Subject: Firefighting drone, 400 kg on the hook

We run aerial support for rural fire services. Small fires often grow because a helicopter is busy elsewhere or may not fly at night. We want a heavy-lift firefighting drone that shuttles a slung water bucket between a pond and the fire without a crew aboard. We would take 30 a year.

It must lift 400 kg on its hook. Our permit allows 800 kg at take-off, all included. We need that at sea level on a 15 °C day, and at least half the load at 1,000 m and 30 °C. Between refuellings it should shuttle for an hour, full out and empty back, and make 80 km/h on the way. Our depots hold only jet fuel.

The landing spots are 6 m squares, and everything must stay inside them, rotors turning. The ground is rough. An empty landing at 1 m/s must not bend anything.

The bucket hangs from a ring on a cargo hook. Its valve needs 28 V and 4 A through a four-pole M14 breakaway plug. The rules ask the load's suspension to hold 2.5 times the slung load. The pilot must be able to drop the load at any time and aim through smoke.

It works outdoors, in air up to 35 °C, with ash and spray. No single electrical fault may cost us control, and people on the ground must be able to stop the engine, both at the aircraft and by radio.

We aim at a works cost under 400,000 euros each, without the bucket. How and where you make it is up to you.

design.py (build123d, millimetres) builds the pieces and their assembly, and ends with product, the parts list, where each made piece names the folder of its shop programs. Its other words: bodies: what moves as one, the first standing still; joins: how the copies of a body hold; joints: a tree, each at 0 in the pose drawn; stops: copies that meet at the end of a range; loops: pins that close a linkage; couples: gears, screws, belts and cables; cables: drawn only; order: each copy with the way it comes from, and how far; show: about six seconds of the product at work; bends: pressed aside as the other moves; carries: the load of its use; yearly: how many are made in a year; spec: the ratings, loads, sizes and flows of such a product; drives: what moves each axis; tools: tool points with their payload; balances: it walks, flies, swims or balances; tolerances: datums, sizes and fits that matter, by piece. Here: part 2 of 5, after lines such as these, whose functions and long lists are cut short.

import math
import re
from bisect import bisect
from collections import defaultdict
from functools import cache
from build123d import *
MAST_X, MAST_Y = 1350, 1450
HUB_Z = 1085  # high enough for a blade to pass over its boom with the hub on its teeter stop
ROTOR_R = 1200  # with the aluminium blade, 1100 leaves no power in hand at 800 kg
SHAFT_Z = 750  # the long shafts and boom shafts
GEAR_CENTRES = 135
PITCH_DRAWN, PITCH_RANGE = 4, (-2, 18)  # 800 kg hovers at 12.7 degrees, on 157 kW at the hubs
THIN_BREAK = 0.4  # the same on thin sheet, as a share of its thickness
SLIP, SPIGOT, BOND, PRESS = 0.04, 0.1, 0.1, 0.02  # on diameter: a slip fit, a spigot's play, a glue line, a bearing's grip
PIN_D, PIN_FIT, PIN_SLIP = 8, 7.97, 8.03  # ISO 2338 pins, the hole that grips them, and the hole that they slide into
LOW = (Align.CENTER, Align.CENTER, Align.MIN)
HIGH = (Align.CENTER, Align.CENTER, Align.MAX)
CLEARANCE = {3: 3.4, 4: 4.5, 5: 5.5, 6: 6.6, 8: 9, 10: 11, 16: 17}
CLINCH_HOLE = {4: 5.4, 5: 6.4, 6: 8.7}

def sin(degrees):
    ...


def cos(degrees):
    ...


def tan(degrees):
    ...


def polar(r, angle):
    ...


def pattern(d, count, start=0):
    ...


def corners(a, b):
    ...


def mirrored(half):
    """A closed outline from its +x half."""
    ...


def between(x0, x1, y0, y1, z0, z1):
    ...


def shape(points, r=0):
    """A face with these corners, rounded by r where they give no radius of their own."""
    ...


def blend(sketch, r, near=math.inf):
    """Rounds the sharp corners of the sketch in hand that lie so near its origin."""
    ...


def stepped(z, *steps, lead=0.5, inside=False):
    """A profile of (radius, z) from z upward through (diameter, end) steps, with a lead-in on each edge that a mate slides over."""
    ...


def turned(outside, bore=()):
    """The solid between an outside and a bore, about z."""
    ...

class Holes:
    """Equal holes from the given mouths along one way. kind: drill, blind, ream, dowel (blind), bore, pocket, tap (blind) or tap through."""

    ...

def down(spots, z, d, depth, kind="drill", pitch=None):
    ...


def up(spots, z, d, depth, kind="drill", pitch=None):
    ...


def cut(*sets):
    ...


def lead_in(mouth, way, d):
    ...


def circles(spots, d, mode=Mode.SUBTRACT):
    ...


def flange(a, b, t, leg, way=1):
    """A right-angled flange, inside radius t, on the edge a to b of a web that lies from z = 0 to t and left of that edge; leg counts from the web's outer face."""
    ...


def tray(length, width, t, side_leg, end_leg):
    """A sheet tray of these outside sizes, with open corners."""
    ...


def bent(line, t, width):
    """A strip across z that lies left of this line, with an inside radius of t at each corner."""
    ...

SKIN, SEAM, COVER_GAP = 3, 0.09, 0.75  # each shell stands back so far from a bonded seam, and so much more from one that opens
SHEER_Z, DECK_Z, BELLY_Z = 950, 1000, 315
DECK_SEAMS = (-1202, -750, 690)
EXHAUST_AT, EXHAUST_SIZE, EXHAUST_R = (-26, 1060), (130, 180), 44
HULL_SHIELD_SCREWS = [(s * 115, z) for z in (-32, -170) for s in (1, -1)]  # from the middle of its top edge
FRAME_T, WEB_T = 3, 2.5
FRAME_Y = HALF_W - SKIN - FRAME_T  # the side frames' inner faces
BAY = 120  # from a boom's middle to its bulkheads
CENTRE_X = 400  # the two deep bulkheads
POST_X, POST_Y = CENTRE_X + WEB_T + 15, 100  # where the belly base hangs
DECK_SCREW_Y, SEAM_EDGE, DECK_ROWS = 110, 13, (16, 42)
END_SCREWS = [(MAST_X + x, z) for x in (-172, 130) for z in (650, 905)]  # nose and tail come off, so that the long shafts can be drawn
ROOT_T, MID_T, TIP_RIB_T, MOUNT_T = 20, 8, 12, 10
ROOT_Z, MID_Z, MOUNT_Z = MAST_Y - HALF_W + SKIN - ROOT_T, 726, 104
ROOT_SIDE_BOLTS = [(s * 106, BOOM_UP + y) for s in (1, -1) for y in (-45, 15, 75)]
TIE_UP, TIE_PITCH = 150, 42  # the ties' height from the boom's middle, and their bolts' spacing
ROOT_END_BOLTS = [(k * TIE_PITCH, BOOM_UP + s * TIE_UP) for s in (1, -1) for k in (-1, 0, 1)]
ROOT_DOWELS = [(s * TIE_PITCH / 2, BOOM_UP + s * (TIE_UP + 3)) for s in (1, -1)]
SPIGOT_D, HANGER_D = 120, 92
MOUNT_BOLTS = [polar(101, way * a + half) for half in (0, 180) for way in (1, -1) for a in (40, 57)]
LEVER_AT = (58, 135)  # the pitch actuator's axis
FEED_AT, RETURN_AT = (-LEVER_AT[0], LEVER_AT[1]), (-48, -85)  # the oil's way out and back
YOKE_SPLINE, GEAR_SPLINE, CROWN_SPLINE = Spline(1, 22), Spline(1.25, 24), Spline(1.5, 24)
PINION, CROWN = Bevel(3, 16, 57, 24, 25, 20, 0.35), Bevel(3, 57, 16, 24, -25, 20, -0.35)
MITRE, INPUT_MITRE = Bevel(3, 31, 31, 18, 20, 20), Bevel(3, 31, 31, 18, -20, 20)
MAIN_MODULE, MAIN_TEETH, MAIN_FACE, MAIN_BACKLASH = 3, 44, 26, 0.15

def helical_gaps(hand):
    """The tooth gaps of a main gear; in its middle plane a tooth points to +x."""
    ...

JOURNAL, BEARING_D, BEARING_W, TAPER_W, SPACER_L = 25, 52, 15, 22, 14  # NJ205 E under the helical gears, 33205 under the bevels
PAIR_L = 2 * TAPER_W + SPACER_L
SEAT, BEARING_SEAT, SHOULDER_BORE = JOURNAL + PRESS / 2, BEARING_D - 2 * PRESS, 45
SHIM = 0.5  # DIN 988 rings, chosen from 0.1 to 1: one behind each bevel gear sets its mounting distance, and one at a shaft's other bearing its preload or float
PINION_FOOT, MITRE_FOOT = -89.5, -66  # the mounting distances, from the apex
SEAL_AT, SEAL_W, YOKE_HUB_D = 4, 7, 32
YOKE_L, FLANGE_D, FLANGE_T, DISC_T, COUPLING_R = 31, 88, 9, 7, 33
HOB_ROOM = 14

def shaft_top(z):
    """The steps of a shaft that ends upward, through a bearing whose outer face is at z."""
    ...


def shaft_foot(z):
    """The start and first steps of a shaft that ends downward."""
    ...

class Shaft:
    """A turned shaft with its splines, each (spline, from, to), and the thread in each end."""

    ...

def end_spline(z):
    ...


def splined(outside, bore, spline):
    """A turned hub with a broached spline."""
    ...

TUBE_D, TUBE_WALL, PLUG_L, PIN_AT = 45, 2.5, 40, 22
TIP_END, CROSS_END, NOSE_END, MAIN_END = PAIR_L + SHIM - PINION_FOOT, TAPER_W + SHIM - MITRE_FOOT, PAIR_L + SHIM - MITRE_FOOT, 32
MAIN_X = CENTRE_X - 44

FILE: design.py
HANGER_T, HANGER_BEARING = 8, (50, 72, 12)  # 6910
HANGER_SLEEVE = stepped(-8, (55, 0), (HANGER_BEARING[0] + PRESS, HANGER_BEARING[2] + 2)), stepped(-8, (TUBE_D + 1.5 * BOND, HANGER_BEARING[2] + 2), inside=True)


def make_hanger_sleeve():
    return turned(*HANGER_SLEEVE)


def make_hanger_plate():
    with BuildPart() as plate:
        Cylinder(HANGER_D / 2 + 13, HANGER_T, align=LOW)
        Cylinder(HANGER_D / 2, HANGER_T, align=LOW, mode=Mode.SUBTRACT)
    return plate.part


# ================================================================ tip gearboxes: the mast is z, and the boom shaft comes from -y
AXLE = Plane((0, 0, 0), x_dir=(0, 0, -1), z_dir=(0, 1, 0)).location
LID_T, LID_SPIGOT, LID_RIM, CORD = 6, 7, 12, 2.5
PORT = 12  # M12 x 1.5 for plugs, breathers and banjos
TIP_BORE, TIP_H, CARTRIDGE_D = 180, 42, 64
CARTRIDGE_BOLTS = corners(40, 27)


def gland(d, z0, z1):
    """The steps of a spigot with its O-ring's groove."""
    middle = (z0 + z1) / 2
    return [(d - SPIGOT, middle - 1.7), (d - 1.6 * CORD, middle + 1.7), (d - SPIGOT, z1)]


def lid_screws(bore):
    return pattern(bore + LID_RIM, 5, 90)


def lid_holes(bore, h):
    return down(lid_screws(bore), h + LID_T, CLEARANCE[6], LID_T)


def housing_holes(bore, h):
    return [down(lid_screws(bore), h, 6, 12, "tap"), up(lid_screws(bore), -h, 6, 12, "tap")]


def ports(mouths, way, depth):
    return Holes(mouths, way, PORT, depth, "tap through", 1.5)


TIP_HOUSING_HOLES = [*housing_holes(TIP_BORE, TIP_H), Holes([(x, -MOUNT_Z, z) for x, z in CARTRIDGE_BOLTS], (0, 1, 0), 8, 15, "tap"), Holes([(0, -MOUNT_Z, 0)], (0, 1, 0), CARTRIDGE_D, 25, "bore")]


def housing_lead_ins(bore, h, side_bore):
    for s in (1, -1):
        lead_in((0, 0, s * h), (0, 0, -s), bore)
    lead_in(side_bore.mouths[0], side_bore.way, side_bore.d)


def make_tip_housing():
    with BuildPart() as housing:
        with BuildSketch() as outline:
            Circle(TIP_BORE / 2 + 4)
            circles([(x, y) for x, y in lid_screws(TIP_BORE) if y > 0], 14, Mode.ADD)
            add(shape(mirrored([(52, -MOUNT_Z, 3), (66, -77, 6), (66, -50)])))
            blend(outline, 8, near=TIP_BORE / 2 + 4.1)
            Circle(TIP_BORE / 2, mode=Mode.SUBTRACT)
        extrude(amount=TIP_H, both=True)
        cut(*TIP_HOUSING_HOLES)
        housing_lead_ins(TIP_BORE, TIP_H, TIP_HOUSING_HOLES[-1])
    return housing.part


def lid_rim(bore, h):
    return stepped(h - LID_SPIGOT, *gland(bore, h - LID_SPIGOT, h), (bore + 2 * LID_RIM, h + LID_T))


UPPER_BEARING, LOWER_BEARING = (35, 62, 18), (30, 55, 17)  # 32007 and 32006
UPPER_Z, LOWER_Z, TIP_LID_TOP, SUMP_END = 52, -65, 93, 113
LAND_Z, LAND_T, LID_BOSS_R = 57, 10, 42  # the flat of lid and sump that their ports are in
LID_SKIRT = lid_rim(TIP_BORE, TIP_H) + [(89, TIP_H + LID_T), (80, LAND_Z)], [(86, TIP_H - LID_SPIGOT), (86, TIP_H), (81, LAND_Z - LAND_T), (38, LAND_Z - LAND_T)]
SUMP_SEAT = LOWER_BEARING[2] - LOWER_Z
TIP_LID = (LID_SKIRT[0] + [(LID_BOSS_R, LAND_Z), (LID_BOSS_R, TIP_LID_TOP - 1), (LID_BOSS_R - 1, TIP_LID_TOP)],
           LID_SKIRT[1] + stepped(UPPER_Z - 1, (UPPER_BEARING[1] - 2 * PRESS, UPPER_Z + UPPER_BEARING[2]), (54, TIP_LID_TOP - SEAL_W - 1.5), (40, TIP_LID_TOP - SEAL_W), (47, TIP_LID_TOP), inside=True))
SUMP = (LID_SKIRT[0] + [(42, LAND_Z), (33, 66), (33, 86), (28, 91), (28, 104), (27, 105), (12, 105), (12, SUMP_END - 0.5), (11.5, SUMP_END)],
        LID_SKIRT[1] + [(28, -LOWER_Z - 1), (LOWER_BEARING[1] / 2 - PRESS, -LOWER_Z - 0.5), (LOWER_BEARING[1] / 2 - PRESS, SUMP_SEAT), (24, SUMP_SEAT), (24, SUMP_END - PORT)])
# One jet plays on the pinion and one floods the mast's upper bearing; a pump draws the oil off the floor, under the crown wheel, and the lower bearing stands in a well
MESH_JET, TIP_BREATHER, TIP_RETURN = (ports([(*at, LAND_Z)], (0, 0, -1), LAND_T) for at in ((0, -68), (-45, 40), (45, 40)))
BEARING_JET = ports([(0, LID_BOSS_R - 1.5, 78)], (0, -1, 0), 14.5)
JET_SEAT = Holes([(0, LID_BOSS_R, BEARING_JET.mouths[0].Z)], BEARING_JET.way, 26, 1.5, "pocket")
SUMP_DRAIN = ports([(0, 0, SUMP_END)], (0, 0, -1), PORT)


def make_tip_lid():
    with BuildPart() as lid:
        add(turned(*TIP_LID))
        cut(lid_holes(TIP_BORE, TIP_H), MESH_JET, TIP_BREATHER, JET_SEAT, BEARING_JET)
    return lid.part


def make_sump():
    with BuildPart() as sump:
        add(turned(*SUMP))
        cut(lid_holes(TIP_BORE, TIP_H), SUMP_DRAIN, TIP_RETURN)
    return sump.part


def cartridge_bore(end):
    """For two bearings back to back and a seal, below the apex."""
    return stepped(-end - SEAL_AT - SEAL_W, (BEARING_SEAT, TAPER_W - end), (SHOULDER_BORE, TAPER_W + SPACER_L - end), (BEARING_SEAT, PAIR_L - end), inside=True)


CARTRIDGE_FACE = -MOUNT_Z - MOUNT_T - TIP_RIB_T
CARTRIDGE_GLAND = (-MOUNT_Z, PAIR_L - TIP_END)
CARTRIDGE = stepped(-TIP_END - SEAL_AT - SEAL_W, (62, CARTRIDGE_FACE), (SPIGOT_D - SPIGOT, -MOUNT_Z - MOUNT_T), *gland(CARTRIDGE_D, *CARTRIDGE_GLAND)), cartridge_bore(TIP_END)
CARTRIDGE_HOLES = up([(z, x) for x, z in CARTRIDGE_BOLTS], CARTRIDGE_FACE, CLEARANCE[8], TIP_RIB_T)


def make_cartridge():
    with BuildPart() as cartridge:
        add(turned(*CARTRIDGE))
        cut(CARTRIDGE_HOLES)
    return cartridge.part


PINION_BACK = PINION.corner(1, -7)
PINION_SHAFT = Shaft(
    stepped(*shaft_foot(-TIP_END), (SEAT, PINION_FOOT), (2 * PINION_BACK[0], PINION_BACK[1]))[:-2] + [PINION_BACK, PINION.corner(1, PINION.tip), PINION.corner(PINION.toe, PINION.tip)],
    [end_spline(-TIP_END)], (8, None))


def make_pinion():
    with BuildPart() as pinion:
        add(PINION_SHAFT.solid())
        add(PINION.gaps(), mode=Mode.SUBTRACT)
    return pinion.part


def bevel_blank(gear, spline, foot, hub, back, face):
    """Outside and bore of a bevel wheel whose hub bears on a bearing at foot; back and face are its web's two sides."""
    heel, toe = gear.corner(1, gear.root - 2), gear.corner(gear.toe, gear.tip)
    rim = heel[0] - (heel[1] - back) / tan(gear.angle)
    outside = [(hub / 2 - 4, foot), (hub / 2, foot + 4), (hub / 2, back - 1), (hub / 2 + 1, back), (rim, back), gear.corner(1, gear.tip), toe]
    bore = [(spline.bore / 2 + 0.5, foot), (spline.bore / 2, foot + 0.5), (spline.bore / 2, face), (toe[0] - 0.4 - (toe[1] - face) / tan(gear.angle), face), (toe[0] - 0.4, toe[1])]
    return outside, bore


CROWN_FACE, CROWN_BACK, CROWN_FOOT = -24, -34, LOWER_Z + SHIM
CROWN_PILOT, PILOT_Z = 40, CROWN_FACE - 8  # it centres the wheel under its teeth; the screw in the mast's foot clamps it to the shoulder
CROWN_OUTSIDE, CROWN_BORE = bevel_blank(CROWN, CROWN_SPLINE, CROWN_FOOT, 52, CROWN_BACK, CROWN_FACE)
CROWN_BLANK = CROWN_OUTSIDE, stepped(CROWN_FOOT, (CROWN_SPLINE.bore, PILOT_Z - 0.5), (CROWN_PILOT, CROWN_FACE), inside=True) + CROWN_BORE[3:]
CROWN_HOLES = down(pattern(86, 6), CROWN_FACE, 24, CROWN_FACE - CROWN_BACK)


def make_crown_wheel():
    with BuildPart() as crown:
        add(splined(*CROWN_BLANK, CROWN_SPLINE))
        add(CROWN.gaps(), mode=Mode.SUBTRACT)
        cut(CROWN_HOLES)
    return crown.part


MAST_D, MAST_H, MAST_STEP = 30, HUB_Z - SHAFT_Z, 100
TEETER_D, UNDERSLING, DRIVE_PIN_Z, DRIVE_PIN_L = 16, 6, 180, 40  # the teeter pin lies level with the coned rotor's centre of mass
TEETER_Z = MAST_H + UNDERSLING
MAST_FOOT, MAST_TOP = -SUMP_SEAT + 0.5, TEETER_Z + 20
MAST = Shaft(
    stepped(MAST_FOOT, (LOWER_BEARING[0] + PRESS, CROWN_FOOT + 0.5), (CROWN_SPLINE.d, PILOT_Z - HOB_ROOM), (CROWN_SPLINE.neck, PILOT_Z), (CROWN_PILOT - PRESS, CROWN_FACE), (45, UPPER_Z - SHIM),
            (UPPER_BEARING[0] + PRESS, MAST_STEP), (MAST_D - SLIP, MAST_TOP)),
    [(CROWN_SPLINE, CROWN_FOOT + 0.5, PILOT_Z - HOB_ROOM)], (12, 8))
MAST_PINS = [Holes([(0, -MAST_D / 2, z)], (0, 1, 0), d, MAST_D, "ream") for z, d in ((TEETER_Z, TEETER_D + 0.03), (DRIVE_PIN_Z, PIN_FIT))]


def make_mast():
    with BuildPart() as mast:
        add(MAST.solid())
        cut(*MAST_PINS)
    return mast.part


ACTUATOR_D, ACTUATOR_L = 80, 60
ACTUATOR_SCREWS = pattern(48, 4, 45)
MOUNT_HOLES = [
    down(MOUNT_BOLTS + CARTRIDGE_BOLTS, MOUNT_T, CLEARANCE[8], MOUNT_T), down([LEVER_AT], MOUNT_T, 16, MOUNT_T),
    down([(LEVER_AT[0] + x, LEVER_AT[1] + y) for x, y in ACTUATOR_SCREWS], MOUNT_T, CLEARANCE[5], MOUNT_T), down([(0, 0)], MOUNT_T, CARTRIDGE_D, MOUNT_T, "bore")]


def make_mount_plate():
    """In the boom's frame: it joins gearbox, pitch actuator and tip rib."""
    with BuildPart() as plate:
        with BuildSketch():
            add(shape([(-64, -96), (64, -96), (89, -68), (89, 164), (27, 164), (18, 96), (-64, 96), (-89, 68), (-89, -68)], 10))
            for s in (1, -1):
                add(shape(mirrored([(40, s * 46), (34, s * 80)]), 10), mode=Mode.SUBTRACT)
        extrude(amount=MOUNT_T)
        cut(*MOUNT_HOLES)
        lead_in((0, 0, MOUNT_T), (0, 0, -1), CARTRIDGE_D)
    return plate.part


# ================================================================ T-boxes: the cross shaft is z, and the long shaft comes from -y
T_BORE, T_H, T_FACE, NOSE_D, NOSE_PILOT, NOSE_CIRCLE = 106, 60, 108, 104, 96, 133
NOSE_BOLTS, BULKHEAD_BOLTS = pattern(NOSE_CIRCLE, 4, 45), pattern(NOSE_CIRCLE, 4)
T_PORT_X, T_SIDE, T_BACK = 64, 58, 70
MITRE_FACE, MITRE_SEAT = -39, SHIM - MITRE_FOOT
STAY_SCREWS = corners(15, 28)
T_JET = Holes([(T_SIDE, -41, -37)], (-1, 0, 0), PORT, 13, "tap", 1.5)  # it aims at the mesh
T_PORTS = [T_JET, *(ports([(s * T_PORT_X, 0, 0)], (-s, 0, 0), 11.5) for s in (1, -1))]
T_DRILLED = [*T_PORTS, Holes(T_JET.mouths, T_JET.way, 6, 31), Holes([(x, T_BACK, z) for x, z in STAY_SCREWS], (0, -1, 0), 6, 13, "tap")]
T_HOUSING_HOLES = [*housing_holes(T_BORE, T_H), Holes([(x, -T_FACE, z) for x, z in NOSE_BOLTS], (0, 1, 0), 8, 15, "tap"), Holes([(0, -T_FACE, 0)], (0, 1, 0), NOSE_D, 76, "bore")]


def make_t_housing():
    with BuildPart() as housing:
        with BuildSketch():
            add(shape(mirrored([(T_SIDE, -T_FACE, 3), (T_SIDE, -28, 10), (T_PORT_X, -14, 10), (T_PORT_X, 26, 10), (26, T_BACK, 8)])))
            Circle(T_BORE / 2, mode=Mode.SUBTRACT)
        extrude(amount=T_H, both=True)
        cut(*T_HOUSING_HOLES, *T_DRILLED)
        housing_lead_ins(T_BORE, T_H, T_HOUSING_HOLES[-1])
    return housing.part


STAY_T, STAY_W, STAY_NUTS = 3, 64, corners(69, 22)
STAY_H = BAY - T_BACK
STAY_HOLES = [Holes([(z, 0, x) for x, z in STAY_SCREWS], (0, 1, 0), CLEARANCE[6], STAY_T), Holes([(x, STAY_H, z) for x, z in STAY_NUTS], (0, -1, 0), CLINCH_HOLE[5], STAY_T)]


def make_t_stay():
    """It ties the box's back to the outer bulkhead, so that both webs take the cross shaft's 131 N m in their planes, as 550 N each."""
    wall = NOSE_PILOT / 2 + STAY_T
    with BuildPart() as stay:
        add(bent(mirrored([(82, STAY_H - STAY_T), (wall, STAY_H - STAY_T), (wall, 0)])[::-1], STAY_T, STAY_W))
        cut(*STAY_HOLES)
    return stay.part


T_LID_TOP = CROSS_END + SEAL_AT + SEAL_W
T_LID = (lid_rim(T_BORE, T_H) + [(50, T_H + LID_T), (31, 70), (31, T_LID_TOP - 1), (30, T_LID_TOP)],
         [(49, T_H - LID_SPIGOT), (49, T_H), (27.5, MITRE_SEAT - 1)] + stepped(MITRE_SEAT - 1, (BEARING_SEAT, CROSS_END), (SHOULDER_BORE, CROSS_END + SEAL_AT), (BEARING_SEAT, T_LID_TOP), inside=True))


def make_t_lid():
    with BuildPart() as lid:
        add(turned(*T_LID))
        cut(lid_holes(T_BORE, T_H))
    return lid.part


NOSE_GLAND = (-T_FACE, -T_FACE + 9)
T_NOSE = stepped(-NOSE_END - SEAL_AT - SEAL_W, (NOSE_PILOT - 0.2, -BAY), (NOSE_CIRCLE + 19, -T_FACE), *gland(NOSE_D, *NOSE_GLAND), (62, -MITRE_SEAT)), cartridge_bore(NOSE_END)
T_NOSE_HOLES = [up(NOSE_BOLTS, -BAY, CLEARANCE[8], BAY - T_FACE), up(BULKHEAD_BOLTS, -BAY, 8, BAY - T_FACE, "tap through")]


def make_t_nose():
    with BuildPart() as nose:
        add(turned(*T_NOSE))
        cut(*T_NOSE_HOLES)
    return nose.part


MITRE_BLANK = bevel_blank(MITRE, GEAR_SPLINE, MITRE_FOOT, 46, -54, MITRE_FACE)


def mitre(teeth):
    with BuildPart() as gear:
        add(splined(*MITRE_BLANK, GEAR_SPLINE))
        add(teeth.gaps(), mode=Mode.SUBTRACT)
    return gear.part


def make_mitre_gear():
    return mitre(MITRE)


def make_input_mitre():
    return mitre(INPUT_MITRE)


CROSS_SHAFT = Shaft(
    stepped(*shaft_foot(-CROSS_END), (SEAT, MITRE_FOOT + 0.5), (GEAR_SPLINE.d, MITRE_FACE - HOB_ROOM), (GEAR_SPLINE.neck, MITRE_FACE), (36, -MITRE_FOOT), *shaft_top(CROSS_END)),
    [end_spline(-CROSS_END), (GEAR_SPLINE, MITRE_FOOT + 0.5, MITRE_FACE - HOB_ROOM), end_spline(CROSS_END)], (8, 8))
T_INPUT = Shaft(stepped(*shaft_foot(-NOSE_END), (SEAT, MITRE_FOOT), (GEAR_SPLINE.d, MITRE_FACE - 1)), [end_spline(-NOSE_END), (GEAR_SPLINE, MITRE_FOOT, MITRE_FACE - 1)], (8, 12))


def make_cross_shaft():
    return CROSS_SHAFT.solid()


def make_t_input_shaft():
    return T_INPUT.solid()


# ================================================================ main gearbox: y is up from the long shafts, z along them
CASE_H, CASE_FLOOR, CASE_BACK, CASE_R = CENTRE_X - MAIN_X, 15, 20, 79
GEAR_HUB = MAIN_END - BEARING_W
GEAR_AXES = [(0, k * GEAR_CENTRES) for k in range(3)]
ENGINE_Y = GEAR_AXES[2][1]
CASE_LUGS = [(s * (CASE_R + 4), y) for s in (1, -1) for _, y in GEAR_AXES] + [(x, y + ENGINE_Y * (y > 0)) for x, y in (polar(CASE_R + 4, a) for a in (60, 120, 240, 300))]
CASE_PADS = [(s * 52, k * GEAR_CENTRES) for s in (1, -1) for k in (0.5, 1.5)]
CASE_PORT_H, BELL_PAD_H = 28, 38
# front: the breather, and the speed pickup over the input gear's eight holes; rear: the oil's return, and a jet where the teeth enter each mesh
CASE_PORTS = {True: [(0, ENGINE_Y + 56), (41, ENGINE_Y + 28)], False: [(0, -56), *((s * 34, GEAR_CENTRES + s * 57) for s in (1, -1))]}
BELL_BOLTS = pattern(116, 4, 45)
BOSS_D = 64
GEAR_SIDE = [(18.5, GEAR_HUB), (19, GEAR_HUB - 0.5), (19, MAIN_FACE / 2 + 1), (20, MAIN_FACE / 2), *((GEAR_CENTRES / 2 + MAIN_MODULE - c, MAIN_FACE / 2 - 0.5 + c) for c in (0.5, 0))]
MAIN_GEAR = [(r, -z) for r, z in GEAR_SIDE] + GEAR_SIDE[::-1], stepped(-GEAR_HUB, (GEAR_SPLINE.bore, GEAR_HUB), inside=True)
MAIN_GEAR_HOLES = down(pattern(84, 8), MAIN_FACE / 2, 25, MAIN_FACE)
OUTPUT_SHAFT = Shaft(stepped(*shaft_foot(-MAIN_END), (SEAT, -GEAR_HUB), (GEAR_SPLINE.d, GEAR_HUB), *shaft_top(MAIN_END)), [end_spline(-MAIN_END), (GEAR_SPLINE, -GEAR_HUB, GEAR_HUB), end_spline(MAIN_END)], (8, 8))
INPUT_SHAFT = Shaft(stepped(*shaft_foot(-MAIN_END), (SEAT, -GEAR_HUB), (GEAR_SPLINE.d, GEAR_HUB), (SEAT, MAIN_END)), OUTPUT_SHAFT.splines[:2], (8, None))
IDLER_SHAFT = Shaft(stepped(-MAIN_END, (SEAT, -GEAR_HUB), (GEAR_SPLINE.d, GEAR_HUB), (SEAT, MAIN_END)), OUTPUT_SHAFT.splines[1:2], (None, None))


def main_gear(hand):
    with BuildPart() as gear:
        add(splined(*MAIN_GEAR, GEAR_SPLINE))
        add(helical_gaps(hand), mode=Mode.SUBTRACT)
        cut(MAIN_GEAR_HOLES)
    return gear.part


def make_main_gear():
    return main_gear(1)


def make_idler_gear():
    return main_gear(-1)


def make_output_shaft():
    return OUTPUT_SHAFT.solid()

def make_input_shaft():
    return INPUT_SHAFT.solid()


def make_idler_shaft():
    return IDLER_SHAFT.solid()


def case_holes(front):
    """By name; the rear half is turned over, so its dowels change sides."""
    opened = GEAR_AXES[:1] if front else GEAR_AXES[::2]
    return {
        "joint": up(CASE_LUGS, 0, 6, 13, "tap") if front else up(CASE_LUGS, 0, CLEARANCE[6], CASE_BACK),
        "dowels": up([(x if front else -x, y) for x, y in CASE_PADS[::3]], 0, PIN_FIT if front else PIN_SLIP, 9, "dowel"),
        "bearings": up(GEAR_AXES, CASE_FLOOR, BEARING_SEAT, MAIN_END + SHIM - CASE_FLOOR, "bore"),
        "shoulders": up(GEAR_AXES, MAIN_END + SHIM, SHOULDER_BORE, SEAL_AT - SHIM, "pocket"),
        "seals": down(opened, CASE_H, BEARING_SEAT, CASE_H - MAIN_END - SEAL_AT, "bore"),
        "mount": down(CASE_PADS, CASE_H, 8, 16, "tap") if front else down([(x, ENGINE_Y + y) for x, y in BELL_BOLTS], BELL_PAD_H, 8, 16, "tap"),
        "ports": ports([(x, y, CASE_PORT_H) for x, y in CASE_PORTS[front]], (0, 0, -1), CASE_PORT_H - CASE_FLOOR)}


def case_half(front):
    """The halves close on anaerobic flange sealant."""
    holes = case_holes(front)
    with BuildPart() as half:
        with BuildSketch() as outline:
            circles(GEAR_AXES, 2 * CASE_R, Mode.ADD)
            circles(CASE_LUGS, 14, Mode.ADD)
            circles(CASE_PADS, 26, Mode.ADD)
            blend(outline, 6)
        extrude(amount=CASE_BACK)
        for spots, d, top in ((GEAR_AXES, BOSS_D - SLIP, CASE_H), (CASE_PORTS[front], 22, CASE_PORT_H), ([tuple(m)[:2] for m in holes["mount"].mouths], 20, holes["mount"].mouths[0].Z)):
            with Locations(*spots):
                Cylinder(d / 2, top, align=LOW)
        with Locations(*GEAR_AXES):
            Cylinder(CASE_R - 5, CASE_FLOOR, align=LOW, mode=Mode.SUBTRACT)
        cut(*holes.values())
        chamfer([e for e in half.edges().filter_by(GeomType.CIRCLE) if abs(e.radius - BEARING_SEAT / 2) < 0.01 and round(e.center().Z) in (CASE_FLOOR, CASE_H)], 0.5)
    return half.part


def make_front_case():
    return case_half(True)


def make_rear_case():
    return case_half(False)


CLUTCH_D, CLUTCH_PILOT, CLUTCH_W, CLUTCH_AT = 100, 72, 22, 44
CLUTCH_BOLTS = pattern(86, 6)
DRUM = stepped(0, (YOKE_HUB_D, YOKE_L - FLANGE_T), (CLUTCH_D, CLUTCH_AT)), stepped(0, (YOKE_SPLINE.bore, YOKE_L), (CLUTCH_PILOT, CLUTCH_AT), inside=True)
DRUM_TAPS = down(CLUTCH_BOLTS, CLUTCH_AT, 6, 12, "tap")
BELL_L, BELL_FLOOR, BELL_FLANGE, ENGINE_PILOT = 73, 6, 8, 170
ENGINE_BOLTS = pattern(200, 6, 90)[:3] + pattern(200, 6, 90)[4:]
BELL = ([(69.5, 0), (70, 0.5), (70, 16), (89, BELL_L - BELL_FLANGE - 3), (89, BELL_L - BELL_FLANGE)] + stepped(BELL_L - BELL_FLANGE, (218, BELL_L)),
        [(BOSS_D / 2 + 0.5, 0), (BOSS_D / 2, 0.5), (BOSS_D / 2, BELL_FLOOR), (66, BELL_FLOOR), (66, 17), (ENGINE_PILOT / 2, BELL_L - BELL_FLANGE - 2), (ENGINE_PILOT / 2, BELL_L - 1), (ENGINE_PILOT / 2 + 1, BELL_L)])
BELL_HOLES = [up(BELL_BOLTS, 0, CLEARANCE[8], BELL_FLOOR), down(ENGINE_BOLTS, BELL_L, CLEARANCE[8], BELL_FLANGE)]
ENGINE_FACE_X = MAIN_X - BELL_PAD_H - BELL_L


def make_clutch_drum():
    with BuildPart() as drum:
        add(splined(*DRUM, YOKE_SPLINE))
        cut(DRUM_TAPS)
    return drum.part


def make_bell_housing():
    with BuildPart() as bell:
        add(turned(*BELL))
        cut(*BELL_HOLES)
    return bell.part


# ================================================================ pitch control: the mast is z, counted from the boom shaft
# The sleeve turns with the mast and only slides on it; a ball bearing joins it to the standing collar that the lever lifts
HORN_R, LINK_L = 55, 108
BALL_D, BALL_W, ROD_END_L, LINK_WASHER = 12.7, 9, 30, (6.4, 12, 1.6)  # ISO 12240-4 series K, M6
BALL_AT = 88  # out along the blade from the teeter axis: a blade that rises loses more pitch than it rises, which keeps the rotor off its teeter stops
BALL_SEAT = BALL_W / 2 + LINK_WASHER[2]
HORN_END = polar(HORN_R, PITCH_DRAWN)
SLIDE_RANGE = [round(HORN_R * (sin(pitch) - sin(PITCH_DRAWN)), 2) for pitch in PITCH_RANGE]
PLATE_Z = MAST_H + HORN_END[1] - math.sqrt(LINK_L**2 - (HORN_R - HORN_END[0]) ** 2)
PLATE_T, PLATE_D, PLATE_BORE, PLATE_SCREWS, SLEEVE_FLANGE_T = 12, 62, 40, pattern(54, 4, 45), 4
SLEEVE_Z, SLEEVE_D, BUSH, PITCH_BEARING = (110, 265), 44, (34, 15), (40, 62, 12)  # 6908
COLLAR_W, COLLAR_LIP, COLLAR_Z, COLLAR_H = 70, 54, LEVER_AT[1] - 18, 24
CLIP_D, CLIP_T, KEEPER_T, KEEPER_SCREWS = 38.5, 0.8, 1.5, corners(27, 27)
PLATE_SEAT = PLATE_Z - PLATE_T / 2
SLEEVE = (
    stepped(SLEEVE_Z[0], (PITCH_BEARING[0] + PRESS / 2, COLLAR_Z - CLIP_T - 0.1), (CLIP_D, COLLAR_Z), (PITCH_BEARING[0] + PRESS / 2, COLLAR_Z + PITCH_BEARING[2]), (SLEEVE_D, PLATE_SEAT - SLEEVE_FLANGE_T),
            (PLATE_D, PLATE_SEAT), (PLATE_BORE - SLIP, SLEEVE_Z[1])),
    stepped(SLEEVE_Z[0], (BUSH[0] - 2 * PRESS, SLEEVE_Z[0] + BUSH[1]), (MAST_D + 1, SLEEVE_Z[1] - BUSH[1]), (BUSH[0] - 2 * PRESS, SLEEVE_Z[1]), inside=True))
SLEEVE_HOLES = down(PLATE_SCREWS, PLATE_SEAT, CLEARANCE[4], SLEEVE_FLANGE_T)


def drive_slot():
    """The mast's cross pin turns the sleeve by it, and its ends stop the travel."""
    with BuildSketch(Plane.XZ) as slot, Locations((0, DRIVE_PIN_Z - sum(SLIDE_RANGE) / 2)):
        SlotCenterToCenter(SLIDE_RANGE[1] - SLIDE_RANGE[0], PIN_D + 0.1, rotation=90)
    return slot.sketch


def make_pitch_sleeve():
    with BuildPart() as sleeve:
        add(turned(*SLEEVE))
        extrude(drive_slot(), SLEEVE_D, both=True, mode=Mode.SUBTRACT)
        cut(SLEEVE_HOLES)
    return sleeve.part


ARM_END, ARM_W, ARM_PAD, ARM_ROOT = BALL_AT - BALL_SEAT, 16, 20, 14
PLATE_HOLES = [
    down([(0, 0)], PLATE_T / 2, PLATE_BORE, PLATE_T, "bore"), up(PLATE_SCREWS, -PLATE_T / 2, 4, PLATE_T, "tap through"),
    *(Holes([(s * ARM_END, s * HORN_R, 0)], (-s, 0, 0), 6, 13, "tap") for s in (1, -1))]


def make_pitch_plate():
    """Turned over, it serves a rotor of the other hand."""
    near, far = HORN_R - ARM_W / 2, HORN_R + ARM_W / 2
    arm = [(ARM_ROOT, -ARM_ROOT, 0), (ARM_END, near, 2), (ARM_END, far, 2), (ARM_END - ARM_PAD, far, 6)]
    with BuildPart() as plate:
        with BuildSketch() as outline:
            Circle(PLATE_D / 2)
            add(shape([(s * x, s * y, r) for s in (1, -1) for x, y, r in arm]))
            blend(outline, 6)
        extrude(amount=PLATE_T / 2, both=True)
        cut(*PLATE_HOLES)
    return plate.part


COLLAR_HOLES = [
    up([(0, 0)], 0, PITCH_BEARING[1] - PRESS, PITCH_BEARING[2], "bore"), up([(0, 0)], PITCH_BEARING[2], COLLAR_LIP, COLLAR_H - PITCH_BEARING[2], "pocket"),
    up(KEEPER_SCREWS, 0, 4, 10, "tap"), Holes([(0, -COLLAR_W / 2, LEVER_AT[1] - COLLAR_Z)], (0, 1, 0), PIN_FIT, COLLAR_W, "ream")]


def make_pitch_collar():
    with BuildPart() as collar:
        with BuildSketch():
            RectangleRounded(COLLAR_W, COLLAR_W, 10)
        extrude(amount=COLLAR_H)
        cut(*COLLAR_HOLES)
    return collar.part


def make_bearing_keeper():
    """It holds the pitch bearing's outer ring against the collar's lip."""
    with BuildPart() as keeper:
        with BuildSketch():
            RectangleRounded(COLLAR_W, COLLAR_W, 10)
            circles([(0, 0)], COLLAR_LIP)
            circles(KEEPER_SCREWS, CLEARANCE[4])
        extrude(amount=KEEPER_T)
    return keeper.part


FORK_GAP, LEVER_HUB_D, FORK_H = COLLAR_W + 0.4, 34, 20
FORK_W = FORK_GAP + 12
LEVER_PILOT = down([(0, 0)], FORK_W / 2, YOKE_SPLINE.bore, FORK_W)


def make_pitch_lever():
    """About the actuator's axis, with its slotted arms toward -x"""
    with BuildPart() as lever:
        with BuildSketch() as outline:
            Circle(LEVER_HUB_D / 2)
            RectangleRounded(LEVER_AT[0] + 7, FORK_H, 2, align=(Align.MAX, Align.CENTER))
            blend(outline, 8)
            with Locations((-LEVER_AT[0] - 8, 0)):
                SlotCenterToCenter(20, PIN_D + 0.05, mode=Mode.SUBTRACT)
        extrude(amount=FORK_W / 2, both=True)
        with BuildSketch(Plane.XZ), Locations((-LEVER_HUB_D / 2 - 1.5, 0)):
            RectangleRounded(60, FORK_GAP, 8, align=(Align.MAX, Align.CENTER))
        extrude(amount=LEVER_HUB_D, both=True, mode=Mode.SUBTRACT)
        cut(LEVER_PILOT)
        add(YOKE_SPLINE.room(-FORK_W, FORK_W), mode=Mode.SUBTRACT)
    return lever.part


# ================================================================ rotor heads: z runs out along the blade from the mast, x toward its leading edge
# The hub teeters, so that the lift's swing in forward flight bends neither spindles nor mast
# Each aluminium blade pulls 43 kN at 1678 rpm, so hub and grips are stouter than those of carbon blades
HUB_D, HUB_W, HUB_H, HUB_BORE, SPINDLE_D, SPINDLE_R = 78, 68, 44, 34, 30, 2.5
NEEDLE, THRUST, GRIP_SEAL_W, TEETER_NEEDLE = (37, 16), (52, 16), 4, (22, 16)  # HK3016, 81206, G30 and HK1616
GRIP_D, GRIP_BORE, GRIP_END, GRIP_FLATS, HORN_SEAT, HORN_T, EYE_D = 62, THRUST[0] + 0.2, 198, 59, 59, 10, 16
GRIP_START, HORN_AT, GRIP_SHOULDER, GRIP_WASHER_T = 30, ARM_END - HORN_T, 91, 1
HUB_L, SPINDLE_END = 2 * (GRIP_START - GRIP_WASHER_T), GRIP_SHOULDER + THRUST[1]
SPINDLE_CAP_T, BORE_PLUG_W, THRUST_RACE_T = 10, 7, 4.25
BLADE_BOLTS, SHANK_START, BLADE_START = (152, 180), 137, 210
CHORD, THICKNESS, BLADE_WALL, TIP_T = 140, 0.13, 1.9, 45
PITCH_AXIS = CHORD / 4  # where the lift acts, and where the blade balances
TONGUE_W, TONGUE_T, TONGUE_L, TONGUE_R, BLADE_PINS, TIP_PIN = 40, 11, 160, 4, range(22, 143, 24), 16
TONGUE_GAP = 0.2  # the glue line, to which the tongues are milled for each batch of extrusion
CONE = 1.5
HUB = Shaft(stepped(-SPINDLE_END, (SPINDLE_D - 0.01, -HUB_L / 2), (HUB_D, HUB_L / 2), (SPINDLE_D - 0.01, SPINDLE_END), lead=1), [], (16, 16))
BUFFER_BORE, BUFFER_D, BUFFER_T, BUFFER_SEAT_R = 33, 42, 6, 0.5
HUB_HOLES = [*(Holes([(0, -HUB_H / 2, 0)], (0, 1, 0), d, depth, "pocket") for d, depth in ((HUB_BORE, HUB_H), (BUFFER_D + 2 * BOND, BUFFER_T))),
             Holes([(HUB_W / 2, UNDERSLING, 0)], (-1, 0, 0), TEETER_NEEDLE[0] - PRESS, HUB_W, "ream")]
# the mast squeezes the buffer, and then meets the edge of the hub's bore above it
STOP_DROP = UNDERSLING + HUB_H / 2 - BUFFER_T
TEETER = round(math.degrees(math.acos((MAST_D - SLIP) / math.hypot(HUB_BORE, 2 * STOP_DROP)) - math.atan2(2 * STOP_DROP, HUB_BORE)), 1)


def flats(across, z0, z1):
    return [between(-50, 50, *sorted((s * across / 2, s * 50)), z0, z1) for s in (1, -1)]


def make_hub():
    with BuildPart() as hub:
        add(HUB.solid())
        fillet([e for e in hub.edges().filter_by(GeomType.CIRCLE) if abs(e.radius - SPINDLE_D / 2) < 0.1 and abs(e.center().Z) < HUB_L / 2 + 0.1], SPINDLE_R)
        Box(HUB_W, HUB_H, 2 * SPINDLE_END + 2, mode=Mode.INTERSECT)
        cut(*HUB_HOLES)
        fillet(hub.edges().filter_by(GeomType.CIRCLE).filter_by(lambda e: abs(e.radius - BUFFER_D / 2 - BOND) < 0.01).group_by(Axis.Y)[-1], BUFFER_SEAT_R)
    return hub.part


def make_teeter_buffer():
    """Bonded into the hub's underside, it cushions the teeter stops while the rotor runs up or down in wind"""
    with BuildPart() as buffer:
        with BuildSketch():
            Circle(BUFFER_D / 2)
            Circle(BUFFER_BORE / 2, mode=Mode.SUBTRACT)
        extrude(amount=BUFFER_T)
    return buffer.part


TEETER_WASHER, END_WASHER_D, SET_SCREW_L = (TEETER_D + 0.2, 30, 1.5), 28, 12
TEETER_SHIM = (TEETER_D + 0.2, END_WASHER_D, SHIM)  # one on each side is peeled until the hub is centred on the mast with 0.1 of end play
TEETER_END, TEETER_WAIST = HUB_W / 2 + TEETER_WASHER[2] + SHIM + 0.05, TEETER_D - 1
TEETER_PIN = Shaft(stepped(-TEETER_END, (TEETER_D - 0.01, -4.1), (TEETER_WAIST, 4.1), (TEETER_D - 0.01, TEETER_END)), [], (8, 8), spare=4)


def make_teeter_pin():
    """A set screw in the mast's top holds it by its waist."""
    return TEETER_PIN.solid()


SPINDLE_CAP = stepped(0, (48, SPINDLE_CAP_T), lead=1), stepped(0, (CLEARANCE[16], SPINDLE_CAP_T), inside=True)


def make_spindle_cap():
    return turned(*SPINDLE_CAP)


def blade_bolt_holes(across):
    return Holes([(0, across / 2, z) for z in BLADE_BOLTS], (0, -1, 0), 12.1, across, "ream")


GRIP_NECK, HORN_FLAT = 54, 27.5  # the flat lies on the side away from the horn
GRIP = (stepped(GRIP_START, (GRIP_NECK, HORN_AT), (HORN_SEAT + 4 * PRESS, HORN_AT + HORN_T), (GRIP_D, GRIP_END)),
        stepped(GRIP_START, (NEEDLE[0] - 2 * PRESS, GRIP_SHOULDER), (GRIP_BORE, GRIP_END), inside=True))
NEEDLES_AT = (GRIP_START + 2 + GRIP_SEAL_W, GRIP_SHOULDER - 1 - NEEDLE[1])
GREASE_TAP = Holes([(-GRIP_NECK / 2, 0, (sum(NEEDLES_AT) + NEEDLE[1]) / 2)], (1, 0, 0), 6, 9, "tap through")


def make_grip():
    with BuildPart() as grip:
        add(turned(*GRIP))
        add(flats(GRIP_FLATS, SHANK_START, GRIP_END + 1), mode=Mode.SUBTRACT)
        add(between(-GRIP_D, -HORN_FLAT, -30, 30, HORN_AT - 1, HORN_AT + HORN_T), mode=Mode.SUBTRACT)
        cut(blade_bolt_holes(GRIP_FLATS), GREASE_TAP)
    return grip.part


HORN_TAP = down([(HORN_R, 0)], HORN_T, 6, HORN_T, "tap through")


def horn_seat():
    """Round, with a flat between two relieved corners."""
    with BuildSketch() as seat:
        Circle(HORN_SEAT / 2)
        with Locations((-HORN_FLAT, 0)):
            Rectangle(10, 30, align=(Align.MAX, Align.CENTER), mode=Mode.SUBTRACT)
        circles([(0.8 - HORN_FLAT, s * 10.6) for s in (1, -1)], 3.2, Mode.ADD)
    return seat.sketch


def make_pitch_horn():
    with BuildPart() as horn:
        with BuildSketch():
            Circle(HORN_SEAT / 2 + 5)
            circles([(HORN_R, 0)], EYE_D, Mode.ADD)
            make_hull()
            add(horn_seat(), mode=Mode.SUBTRACT)
        extrude(amount=HORN_T)
        cut(HORN_TAP)
    return horn.part


def coned(hand=1):
    """The blade's frame in its grip's."""
    return Pos(0, 0, BLADE_START) * Rot(-hand * CONE, 0, 0)


BLADE_ROOT = stepped(SHANK_START, (GRIP_BORE - 2 * SLIP, GRIP_END + 1), (TONGUE_W + 6, BLADE_START + TONGUE_L))
TONGUE_PINS = Holes([(coned() * Pos(0, TONGUE_T / 2, z)).position for z in BLADE_PINS], -Plane(coned()).y_dir, PIN_FIT, TONGUE_T, "ream")


def make_blade_root():
    with BuildPart() as root:
        add(turned(BLADE_ROOT))
        for turn, across in zip(range(0, 360, 90), (TONGUE_W, TONGUE_T) * 2):
            with BuildSketch(Plane(coned() * Rot(0, 0, turn) * Plane.XZ.location)), Locations((across / 2, -TONGUE_R)):
                RectangleRounded(40, 2 * TONGUE_L, TONGUE_R, align=Align.MIN)
            extrude(amount=40, both=True, mode=Mode.SUBTRACT)
        cut(blade_bolt_holes(GRIP_BORE), TONGUE_PINS)
    return root.part


def airfoil(share):
    """A point on the upper side of NACA 0013, at a share of the chord from its nose."""
    half = 5 * THICKNESS * (0.2969 * share**0.5 - 0.126 * share - 0.3516 * share**2 + 0.2843 * share**3 - 0.0975 * share**4)
    return (PITCH_AXIS - CHORD * share, CHORD * half)


def both_sides(upper):
    return upper + [(x, -y) for x, y in upper[::-1] if y]


BLADE_OUTLINE = both_sides([airfoil((k / 24) ** 2) for k in range(25)])
BLADE_SKIN_T, BLADE_LAP, BLADE_KNEE, CORE_END = 0.3, 12, (-38, 8.7, 480), -97
NOSE_ROD_D, NOSE_ROD_X, NOSE_ROD_HEAD, NOSE_CELL_D = 8, 26.5, (11, 2), 8.3
SPAR_BACK, UNDER_SKIN = -TONGUE_W / 2 - TONGUE_GAP - BLADE_WALL, BLADE_SKIN_T + BOND
LAP_SHARE = (PITCH_AXIS - SPAR_BACK - BLADE_LAP) / CHORD
BLADE_L = ROTOR_R - TIP_T - BLADE_START
NOSE_ROD_L = BLADE_L - 1
WEIGHT_W, WEIGHT_T = 20, 10
TIP_PINS = (BLADE_L - 2 * TIP_PIN - WEIGHT_W / 2, BLADE_L - TIP_PIN)
BLADE_HOLES = Holes([(0, CHORD * THICKNESS / 2, z) for z in (*BLADE_PINS, *TIP_PINS)], (0, -1, 0), PIN_FIT, CHORD * THICKNESS, "ream")
WEIGHT_HOLE = Holes([(0, WEIGHT_T / 2, 0)], (0, -1, 0), PIN_D + 0.2, WEIGHT_T)


def blade_face():
    tail = len(BLADE_OUTLINE) // 2
    with BuildSketch() as face:
        with BuildLine():
            skin = Edge.make_spline([(*p, 0) for p in BLADE_OUTLINE[tail + 1:] + BLADE_OUTLINE[:tail + 1]])
            add(skin)
            Line(skin @ 0, skin @ 1)
        make_face()
    return face.sketch


def skin_line(inset):
    """The upper side of the blade's tail, or the line that runs so far under it."""
    return [(x, y - inset, r and r - inset) for x, y, r in ((*airfoil(LAP_SHARE), 0), BLADE_KNEE, (*airfoil(1), 0))]


def tail_room(x0, x1):
    """The room between the skins' glue lines, from x0 forward to x1."""
    with BuildSketch() as room:
        add(shape(skin_line(UNDER_SKIN) + [(SPAR_BACK + BLADE_LAP, -CHORD)]))
        with Locations((x0, 0)):
            Rectangle(x1 - x0, CHORD, align=Align.MIN, mode=Mode.INTERSECT)
        mirror(about=Plane.XZ)
    return room.sketch


def spar_section():
    """The aerofoil's nose, rebated for the skins, with cells for the root's tongue and the nose rod."""
    with BuildSketch() as section:
        with BuildLine():
            nose = Edge.make_spline([(*p, 0) for p in both_sides([airfoil(LAP_SHARE * (k / 14) ** 2) for k in range(14, -1, -1)])])
            add(nose)
            Line(nose @ 0, nose @ 1)
        make_face()
        add(tail_room(SPAR_BACK, 0))
        Rectangle(TONGUE_W + 2 * TONGUE_GAP, TONGUE_T + 2 * TONGUE_GAP, mode=Mode.SUBTRACT)
        circles([(NOSE_ROD_X, 0)], NOSE_CELL_D)
    return section.sketch


def make_blade():
    """The blade's spar."""
    with BuildPart() as blade:
        extrude(spar_section(), BLADE_L, (0, 0, 1))
        cut(BLADE_HOLES)
    return blade.part


def make_nose_rod():
    """It brings the blade's centre of mass onto the pitch axis. Bonded with epoxy it shares the spar's pull, and its head on the spar's root holds it if the bond fails"""
    with BuildPart() as rod:
        Cylinder(NOSE_ROD_D / 2, NOSE_ROD_L, align=LOW)
        Cylinder(NOSE_ROD_HEAD[0] / 2, NOSE_ROD_HEAD[1], align=HIGH)
    return rod.part


def core_section():
    return tail_room(CORE_END, SPAR_BACK - BOND)


def make_blade_core():
    """Rigid closed-cell PVC foam, sealed with epoxy at the root"""
    with BuildPart() as core:
        extrude(core_section(), BLADE_L, (0, 0, 1))
    return core.part


def make_blade_skin(brushed=True):
    """Epoxy bonds it to the spar's rebate, to the core, and to its fellow at the trailing edge."""
    with BuildPart() as skin:
        with BuildSketch():
            add(shape(skin_line(0) + skin_line(BLADE_SKIN_T)[::-1]))
        extrude(amount=BLADE_L / 2, both=True)
        if brushed:
            chamfer(skin.edges().filter_by(Axis.Z).group_by(Axis.X)[0], THIN_BREAK * BLADE_SKIN_T)
    return skin.part


TIP_SECTIONS = [(0, 1, 0), (0.5, 0.9, -8), (0.85, 0.7, -24), (1, 0.5, -40)]  # share of its length, of the chord, and the sweep


def make_blade_tip():
    with BuildPart() as tip:
        add(Solid.make_loft([Pos(sweep_back, 0, share * TIP_T) * scale(blade_face().face(), size, about=(0, 0, 0), mode=Mode.PRIVATE).wire() for share, size, sweep_back in TIP_SECTIONS]))
        with BuildSketch():
            RectangleRounded(TONGUE_W, TONGUE_T, 2)
        extrude(amount=-2 * TIP_PIN)
        cut(Holes([(0, TONGUE_T / 2, -TIP_PIN)], (0, -1, 0), PIN_D + 0.2, TONGUE_T + 1))
    return tip.part


def make_balance_weight():
    """It is filed until both blades of a rotor have one moment, before the tip closes it in; washers under the blade nuts trim the rest"""
    with BuildPart() as weight:
        Box(WEIGHT_W, WEIGHT_T, WEIGHT_W)
        cut(WEIGHT_HOLE)
    return weight.part


# ================================================================ frame
FRAME_END, FRAME_TOP, FRAME_FOOT = 1488, SHEER_Z - 2, 606
FRAME_EDGE = [(-FRAME_END, FRAME_FOOT), (-1200, FRAME_FOOT), (-1054, 660), (-900, 575), (-450, 430), (450, 430), (1000, 640), (1200, FRAME_FOOT), (FRAME_END, FRAME_FOOT)]
FRAME_WINDOWS = [
    [(-365, 500), (-160, 500), (-250, 690), (-365, 690)], [(-120, 500), (120, 500), (20, 690), (-210, 690)], [(160, 500), (365, 500), (365, 760), (200, 760), (200, 690), (60, 690)],
    [(-310, 835), (10, 835), (10, 900), (-310, 900)], [(45, 835), (365, 835), (365, 900), (45, 900)], [(735, 665), (875, 665), (875, 826), (735, 826)]]
# the outer bays carry the rotors' lift in shear, so they have round holes and only one window
FRAME_HOLES = [(-1130, 755), (-965, 735), (-810, 700), (-570, 620), (-570, 810), (530, 620), (980, 745), (1135, 735)]
CRADLE_X, CRADLE_Z, CRADLE_W, CRADLE_PLATE_T = -380, 845, 40, 3
CRADLE_STUDS = [(-32, 0), (32, 0)]
FIREWALL_X, FIREWALL_Z, FIREWALL_T, FIREWALL_LEG = (-398, 238), 796, 0.6, 22
FIREWALL_STUDS = [(x, FIREWALL_Z + 13) for x in (-290, 200)]
STRUT_T, STRUT_W, STRUT_TAB, STRUT_L, STRUT_SLOPE, STRUT_Z = 5, 28, 25, 275, 36, 373
BRACE_Y, BRACE_Z = CASE_PADS[0][0], SHAFT_Z + CASE_PADS[0][1]
BRACE_L = FRAME_Y - BRACE_Y
# each stud, and the thickness that its nut clamps to the frame
STRUT_STUDS = [(s * (POST_X + STRUT_L * cos(STRUT_SLOPE)), STRUT_Z + STRUT_L * sin(STRUT_SLOPE), STRUT_T) for s in (1, -1)]
BRACE_STUD = (CENTRE_X + WEB_T + BRACE_L, BRACE_Z, STRUT_T)
STUDS = [(CRADLE_X + x, CRADLE_Z + z, CRADLE_PLATE_T) for x, z in CRADLE_STUDS] + [(x, z, FIREWALL_T) for x, z in FIREWALL_STUDS] + STRUT_STUDS + [BRACE_STUD]
FRAME_NUTS = [(s * x, z) for x, z in END_SCREWS for s in (1, -1)] + [(EXHAUST_AT[0] + x, SHEER_Z + z) for x, z in HULL_SHIELD_SCREWS]


def make_side_frame():
    with BuildPart() as frame:
        with BuildSketch():
            add(shape(FRAME_EDGE + [(FRAME_END, FRAME_TOP), (-FRAME_END, FRAME_TOP)], 10))
            for window in FRAME_WINDOWS:
                add(shape(window, 14), mode=Mode.SUBTRACT)
            circles(FRAME_HOLES, 120)
            circles([(x, z) for x, z, _ in STUDS], 6)
            circles(FRAME_NUTS, CLINCH_HOLE[5])
            for boom in (MAST_X, -MAST_X):
                circles([(boom + x, SHAFT_Z + y) for x, y in ROOT_SIDE_BOLTS + ROOT_END_BOLTS], CLEARANCE[8])
                circles([(boom + s * x, SHAFT_Z + y) for x, y in ROOT_DOWELS for s in (1, -1)], PIN_D + 0.3)
                circles([(boom, SHAFT_Z)], 100)
                circles([(boom + s * x, SHAFT_Z + y) for x, y in (LEVER_AT, RETURN_AT) for s in (1, -1)], 20)
        extrude(amount=FRAME_T)
    return frame.part


def make_belly_strut():
    """From a hard point to the side frame: four of them take what hook and skids push fore and aft."""
    joggle = FRAME_Y - STRUT_T - POST_Y - BLOCK_W / 2
    with BuildPart() as strut:
        add(bent([(-STRUT_W, 0), (STRUT_TAB, 0), (STRUT_L - STRUT_TAB, joggle), (STRUT_L + STRUT_W, joggle)], STRUT_T, STRUT_W))
        with BuildSketch(Plane.XZ), Locations((STRUT_L / 2, 0)):
            SlotCenterToCenter(STRUT_L, STRUT_W)
        extrude(amount=FRAME_Y, both=True, mode=Mode.INTERSECT)
        cut(*(Holes([(x, y, 0)], (0, 1, 0), CLEARANCE[d], STRUT_T) for x, y, d in ((0, 0, 8), (STRUT_L, joggle, 6))))
    return strut.part


def make_gearbox_brace():
    """From a pad of the main gearbox to the side frame: two of them hold gearbox and engine fore and aft."""
    with BuildPart() as brace:
        add(bent([(-STRUT_W / 2, 0), (STRUT_TAB, 0), (BRACE_L, BRACE_L - STRUT_TAB), (BRACE_L, BRACE_L + STRUT_W / 2)], STRUT_T, STRUT_W))
        cut(Holes([(0, 0, 0)], (0, 1, 0), CLEARANCE[8], STRUT_T), Holes([(BRACE_L, BRACE_L, 0)], (-1, 0, 0), CLEARANCE[6], STRUT_T))
    return brace.part


LONGERON_W, LONGERON_WALL, LONGERON_L, LONGERON_Z = 25, 2, 2 * (MAST_X - BAY - 10), SHEER_Z - 15
TIE_L, TIE_T, TIE_END, TIE_WEB = 2 * FRAME_Y - BOND, 15, 16, 12
TIE_HOLES = [Holes([(k * TIE_PITCH, s * TIE_L / 2, TIE_T / 2) for k in (-1, 0, 1)], (0, -s, 0), CLEARANCE[8], TIE_END) for s in (1, -1)]


def make_longeron():
    """It keeps a side frame's top edge from buckling in flight, and backs the decks' edges."""
    return box_tube(LONGERON_W, LONGERON_W, LONGERON_WALL, LONGERON_L)


def make_boom_tie():
    """Four of them carry the booms' bending moment across the fuselage."""
    with BuildPart() as tie:
        with BuildSketch():
            RectangleRounded(3 * TIE_PITCH + TIE_WEB, TIE_L, 3)
            with GridLocations(TIE_PITCH, 0, 3, 1):
                RectangleRounded(TIE_PITCH - TIE_WEB, TIE_L - 2 * TIE_END, 6, mode=Mode.SUBTRACT)
        extrude(amount=TIE_T)
        cut(*TIE_HOLES)
    return tie.part


NOTCH = (FRAME_Y - LONGERON_W - 2, LONGERON_Z - 2 - SHAFT_Z)  # where the bulkheads pass under a longeron
WEB_EDGE, WEB_LEG, DECK_LEG = FRAME_Y - 2 * WEB_T, 28, 58
WEB_TOP = DECK_Z - SKIN - SHAFT_Z
# web face, and the way that the deck flange points
BULKHEADS = [(boom + s * BAY, s) for boom in (-MAST_X, MAST_X) for s in (-1, 1)] + [(x - s * sum(DECK_ROWS) / 2, s) for x, s in zip(DECK_SEAMS[1:], (-1, 1))]


def side_flanges(y0, y1, way):
    return [flange((WEB_EDGE, y0), (WEB_EDGE, y1), WEB_T, WEB_LEG, way), flange((-WEB_EDGE, y1), (-WEB_EDGE, y0), WEB_T, WEB_LEG, way)]


def make_bulkhead():
    """About the long shaft; the deck flange points to +z, and the side flanges to -z."""
    foot, shoulder, top = FRAME_FOOT + 8 - SHAFT_Z, NOTCH[1] - 3, WEB_TOP - 2 * WEB_T
    with BuildPart() as bulkhead:
        with BuildSketch():
            add(shape(mirrored([(WEB_EDGE, foot - 3), (WEB_EDGE, NOTCH[1]), (*NOTCH, 2), (150, top)])))
            circles([(0, 0)], NOSE_PILOT)
            circles(BULKHEAD_BOLTS, CLEARANCE[8])
            circles(NOSE_BOLTS, 15)
            circles(STAY_NUTS, 6)
            for s in (1, -1):
                add(shape([(s * 100, -115), (s * 165, -115), (s * 165, 70), (s * 100, 70)], 20), mode=Mode.SUBTRACT)
                add(shape([(s * 14, 105), (s * 174, 105), (s * 174, 155), (s * 125, 215), (s * 14, 215)], 12), mode=Mode.SUBTRACT)
        extrude(amount=WEB_T)
        add(side_flanges(foot, shoulder, -1))
        add(flange((145, top), (-145, top), WEB_T, DECK_LEG))
        cut(Holes([(s * DECK_SCREW_Y, WEB_TOP, z) for s in (1, -1) for z in DECK_ROWS], (0, -1, 0), CLINCH_HOLE[5], WEB_T))
        cut(Holes([(FRAME_Y, y, x - BAY) for x, y in ROOT_SIDE_BOLTS if x > 0], (-1, 0, 0), CLEARANCE[8], 2 * FRAME_Y))
    return bulkhead.part


BLOCK_W, BLOCK_Z, BLOCK_H, BLOCK_ROWS = 30, 335, 95, (55, 80)
BLOCK_BOLTS = [(s * POST_Y, BLOCK_Z + z - SHAFT_Z) for s in (1, -1) for z in BLOCK_ROWS]
BLOCK_HOLES = [up([(0, 0)], 0, 10, 22, "tap"), Holes([(-BLOCK_W / 2, 0, z) for z in BLOCK_ROWS], (1, 0, 0), 8, 20, "tap"),
               Holes([(0, -BLOCK_W / 2, STRUT_Z - BLOCK_Z)], (0, 1, 0), 8, BLOCK_W, "tap through")]
PUMP_SIZE, PUMP_AT, EAR, EAR_T = (130, 50, 80), (92, -110), 14, 3  # behind the rear bulkhead, where it is reached with the cowl off
PUMP_NUTS = [(PUMP_AT[0], PUMP_AT[1] + s * (PUMP_SIZE[0] + EAR) / 2) for s in (1, -1)]

def centre_bulkhead(front):
    """About the long shaft, with its flanges toward +z. The front one carries the main gearbox; the engine passes over the rear one."""
    foot, (shoulder, top) = BELLY_Z + 15 - SHAFT_Z, (NOTCH[1], 225) if front else (55, 68)
    with BuildPart() as bulkhead:
        with BuildSketch():
            add(shape(mirrored([(WEB_EDGE, foot, 78), (WEB_EDGE, shoulder), (NOTCH[0], shoulder), (80, top, 20)])))
            circles([(0, 0)], NOSE_PILOT)
            circles(BLOCK_BOLTS + CASE_PADS * front, CLEARANCE[8])
            if not front:
                circles(PUMP_NUTS, CLINCH_HOLE[5])
            add(shape(mirrored([(66, -385), (66, -95)]), 30), mode=Mode.SUBTRACT)
            for s in (1, -1):
                add(shape([(s * 118, -290), (s * 168, -290), (s * 168, 30), (s * 118, 30)], 20), mode=Mode.SUBTRACT)
                if front:
                    add(shape([(s * 100, 62), (s * 174, 62), (s * 174, 165), (s * 100, 182)], 20), mode=Mode.SUBTRACT)
        extrude(amount=WEB_T)
        add(side_flanges(FRAME_EDGE[4][1] + 2 - SHAFT_Z, shoulder - 3, 1))
    return bulkhead.part


def make_front_bulkhead():
    return centre_bulkhead(True)


def make_rear_bulkhead():
    return centre_bulkhead(False)


def make_hard_point():
    with BuildPart() as block:
        Box(BLOCK_W, BLOCK_W, BLOCK_H, align=LOW)
        cut(*BLOCK_HOLES)
    return block.part


CRADLE_L, CRADLE_WALL, FOOT_Y, RUBBER_H = 2 * (FRAME_Y - CRADLE_PLATE_T), 2, 140, 30
CRADLE_HOLES = [down([(0, s * FOOT_Y) for s in (1, -1)], CRADLE_W / 2, CLEARANCE[8], CRADLE_WALL), up([(0, s * FOOT_Y) for s in (1, -1)], -CRADLE_W / 2, 18, CRADLE_WALL)]


def box_tube(across, tall, wall, length):
    """Along x, with the corners of a rolled section."""
    with BuildPart() as tube:
        with BuildSketch(Plane.YZ):
            RectangleRounded(across, tall, 1.5 * wall)
            offset(amount=-wall, mode=Mode.SUBTRACT)
        extrude(amount=length / 2, both=True)
    return tube.part


def make_engine_cradle():
    with BuildPart() as cradle:
        add(box_tube(CRADLE_W, CRADLE_W, CRADLE_WALL, CRADLE_L), rotation=(0, 0, 90))
        cut(*CRADLE_HOLES)
    return cradle.part


def make_cradle_plate():
    with BuildPart() as plate:
        with BuildSketch():
            RectangleRounded(88, 50, 6)
            circles(CRADLE_STUDS + [(0, 0)], 7)
        extrude(amount=CRADLE_PLATE_T)
    return plate.part


FIREWALL_MID = sum(FIREWALL_X) / 2
FIREWALL_LEADS = [(-170, -124), (-130, 173)]  # fuel hose, level sender's lead
SHIELD_X, SHIELD_L, SHIELD_Y, SHIELD_TOP, SHIELD_FOOT = -120, 460, 156, LONGERON_Z + LONGERON_W + 3, 18
SHIELD_RIVETS, RIVET_D = [(x, SHIELD_Y - 11) for x in (-200, 0, 200)], 3.2


def make_firewall():
    with BuildPart() as firewall:
        add(tray(FIREWALL_X[1] - FIREWALL_X[0], 2 * FRAME_Y, FIREWALL_T, FIREWALL_LEG, 10))
        cut(Holes([(x - FIREWALL_MID, FRAME_Y, z - FIREWALL_Z) for x, z in FIREWALL_STUDS], (0, -1, 0), 7, 2 * FRAME_Y))
        cut(up([(x - FIREWALL_MID, y) for x, y in FIREWALL_LEADS], 0, 20, FIREWALL_T))
        cut(up([(SHIELD_X + x - FIREWALL_MID, s * y) for x, y in SHIELD_RIVETS for s in (1, -1)], 0, RIVET_D + 0.1, FIREWALL_T))
    return firewall.part


def make_heat_shield():
    """It stands on the firewall beside the turbine, and screens harness, longeron and hull; x points outboard and y up."""
    top = SHIELD_TOP - FIREWALL_Z - FIREWALL_T
    with BuildPart() as shield:
        add(bent([(SHIELD_Y - SHIELD_FOOT, 0), (SHIELD_Y, 0), (SHIELD_Y, top), (FRAME_Y - 2, top)], FIREWALL_T, SHIELD_L))
        cut(Holes([(y, 0, x) for x, y in SHIELD_RIVETS], (0, 1, 0), RIVET_D + 0.1, FIREWALL_T))
    return shield.part
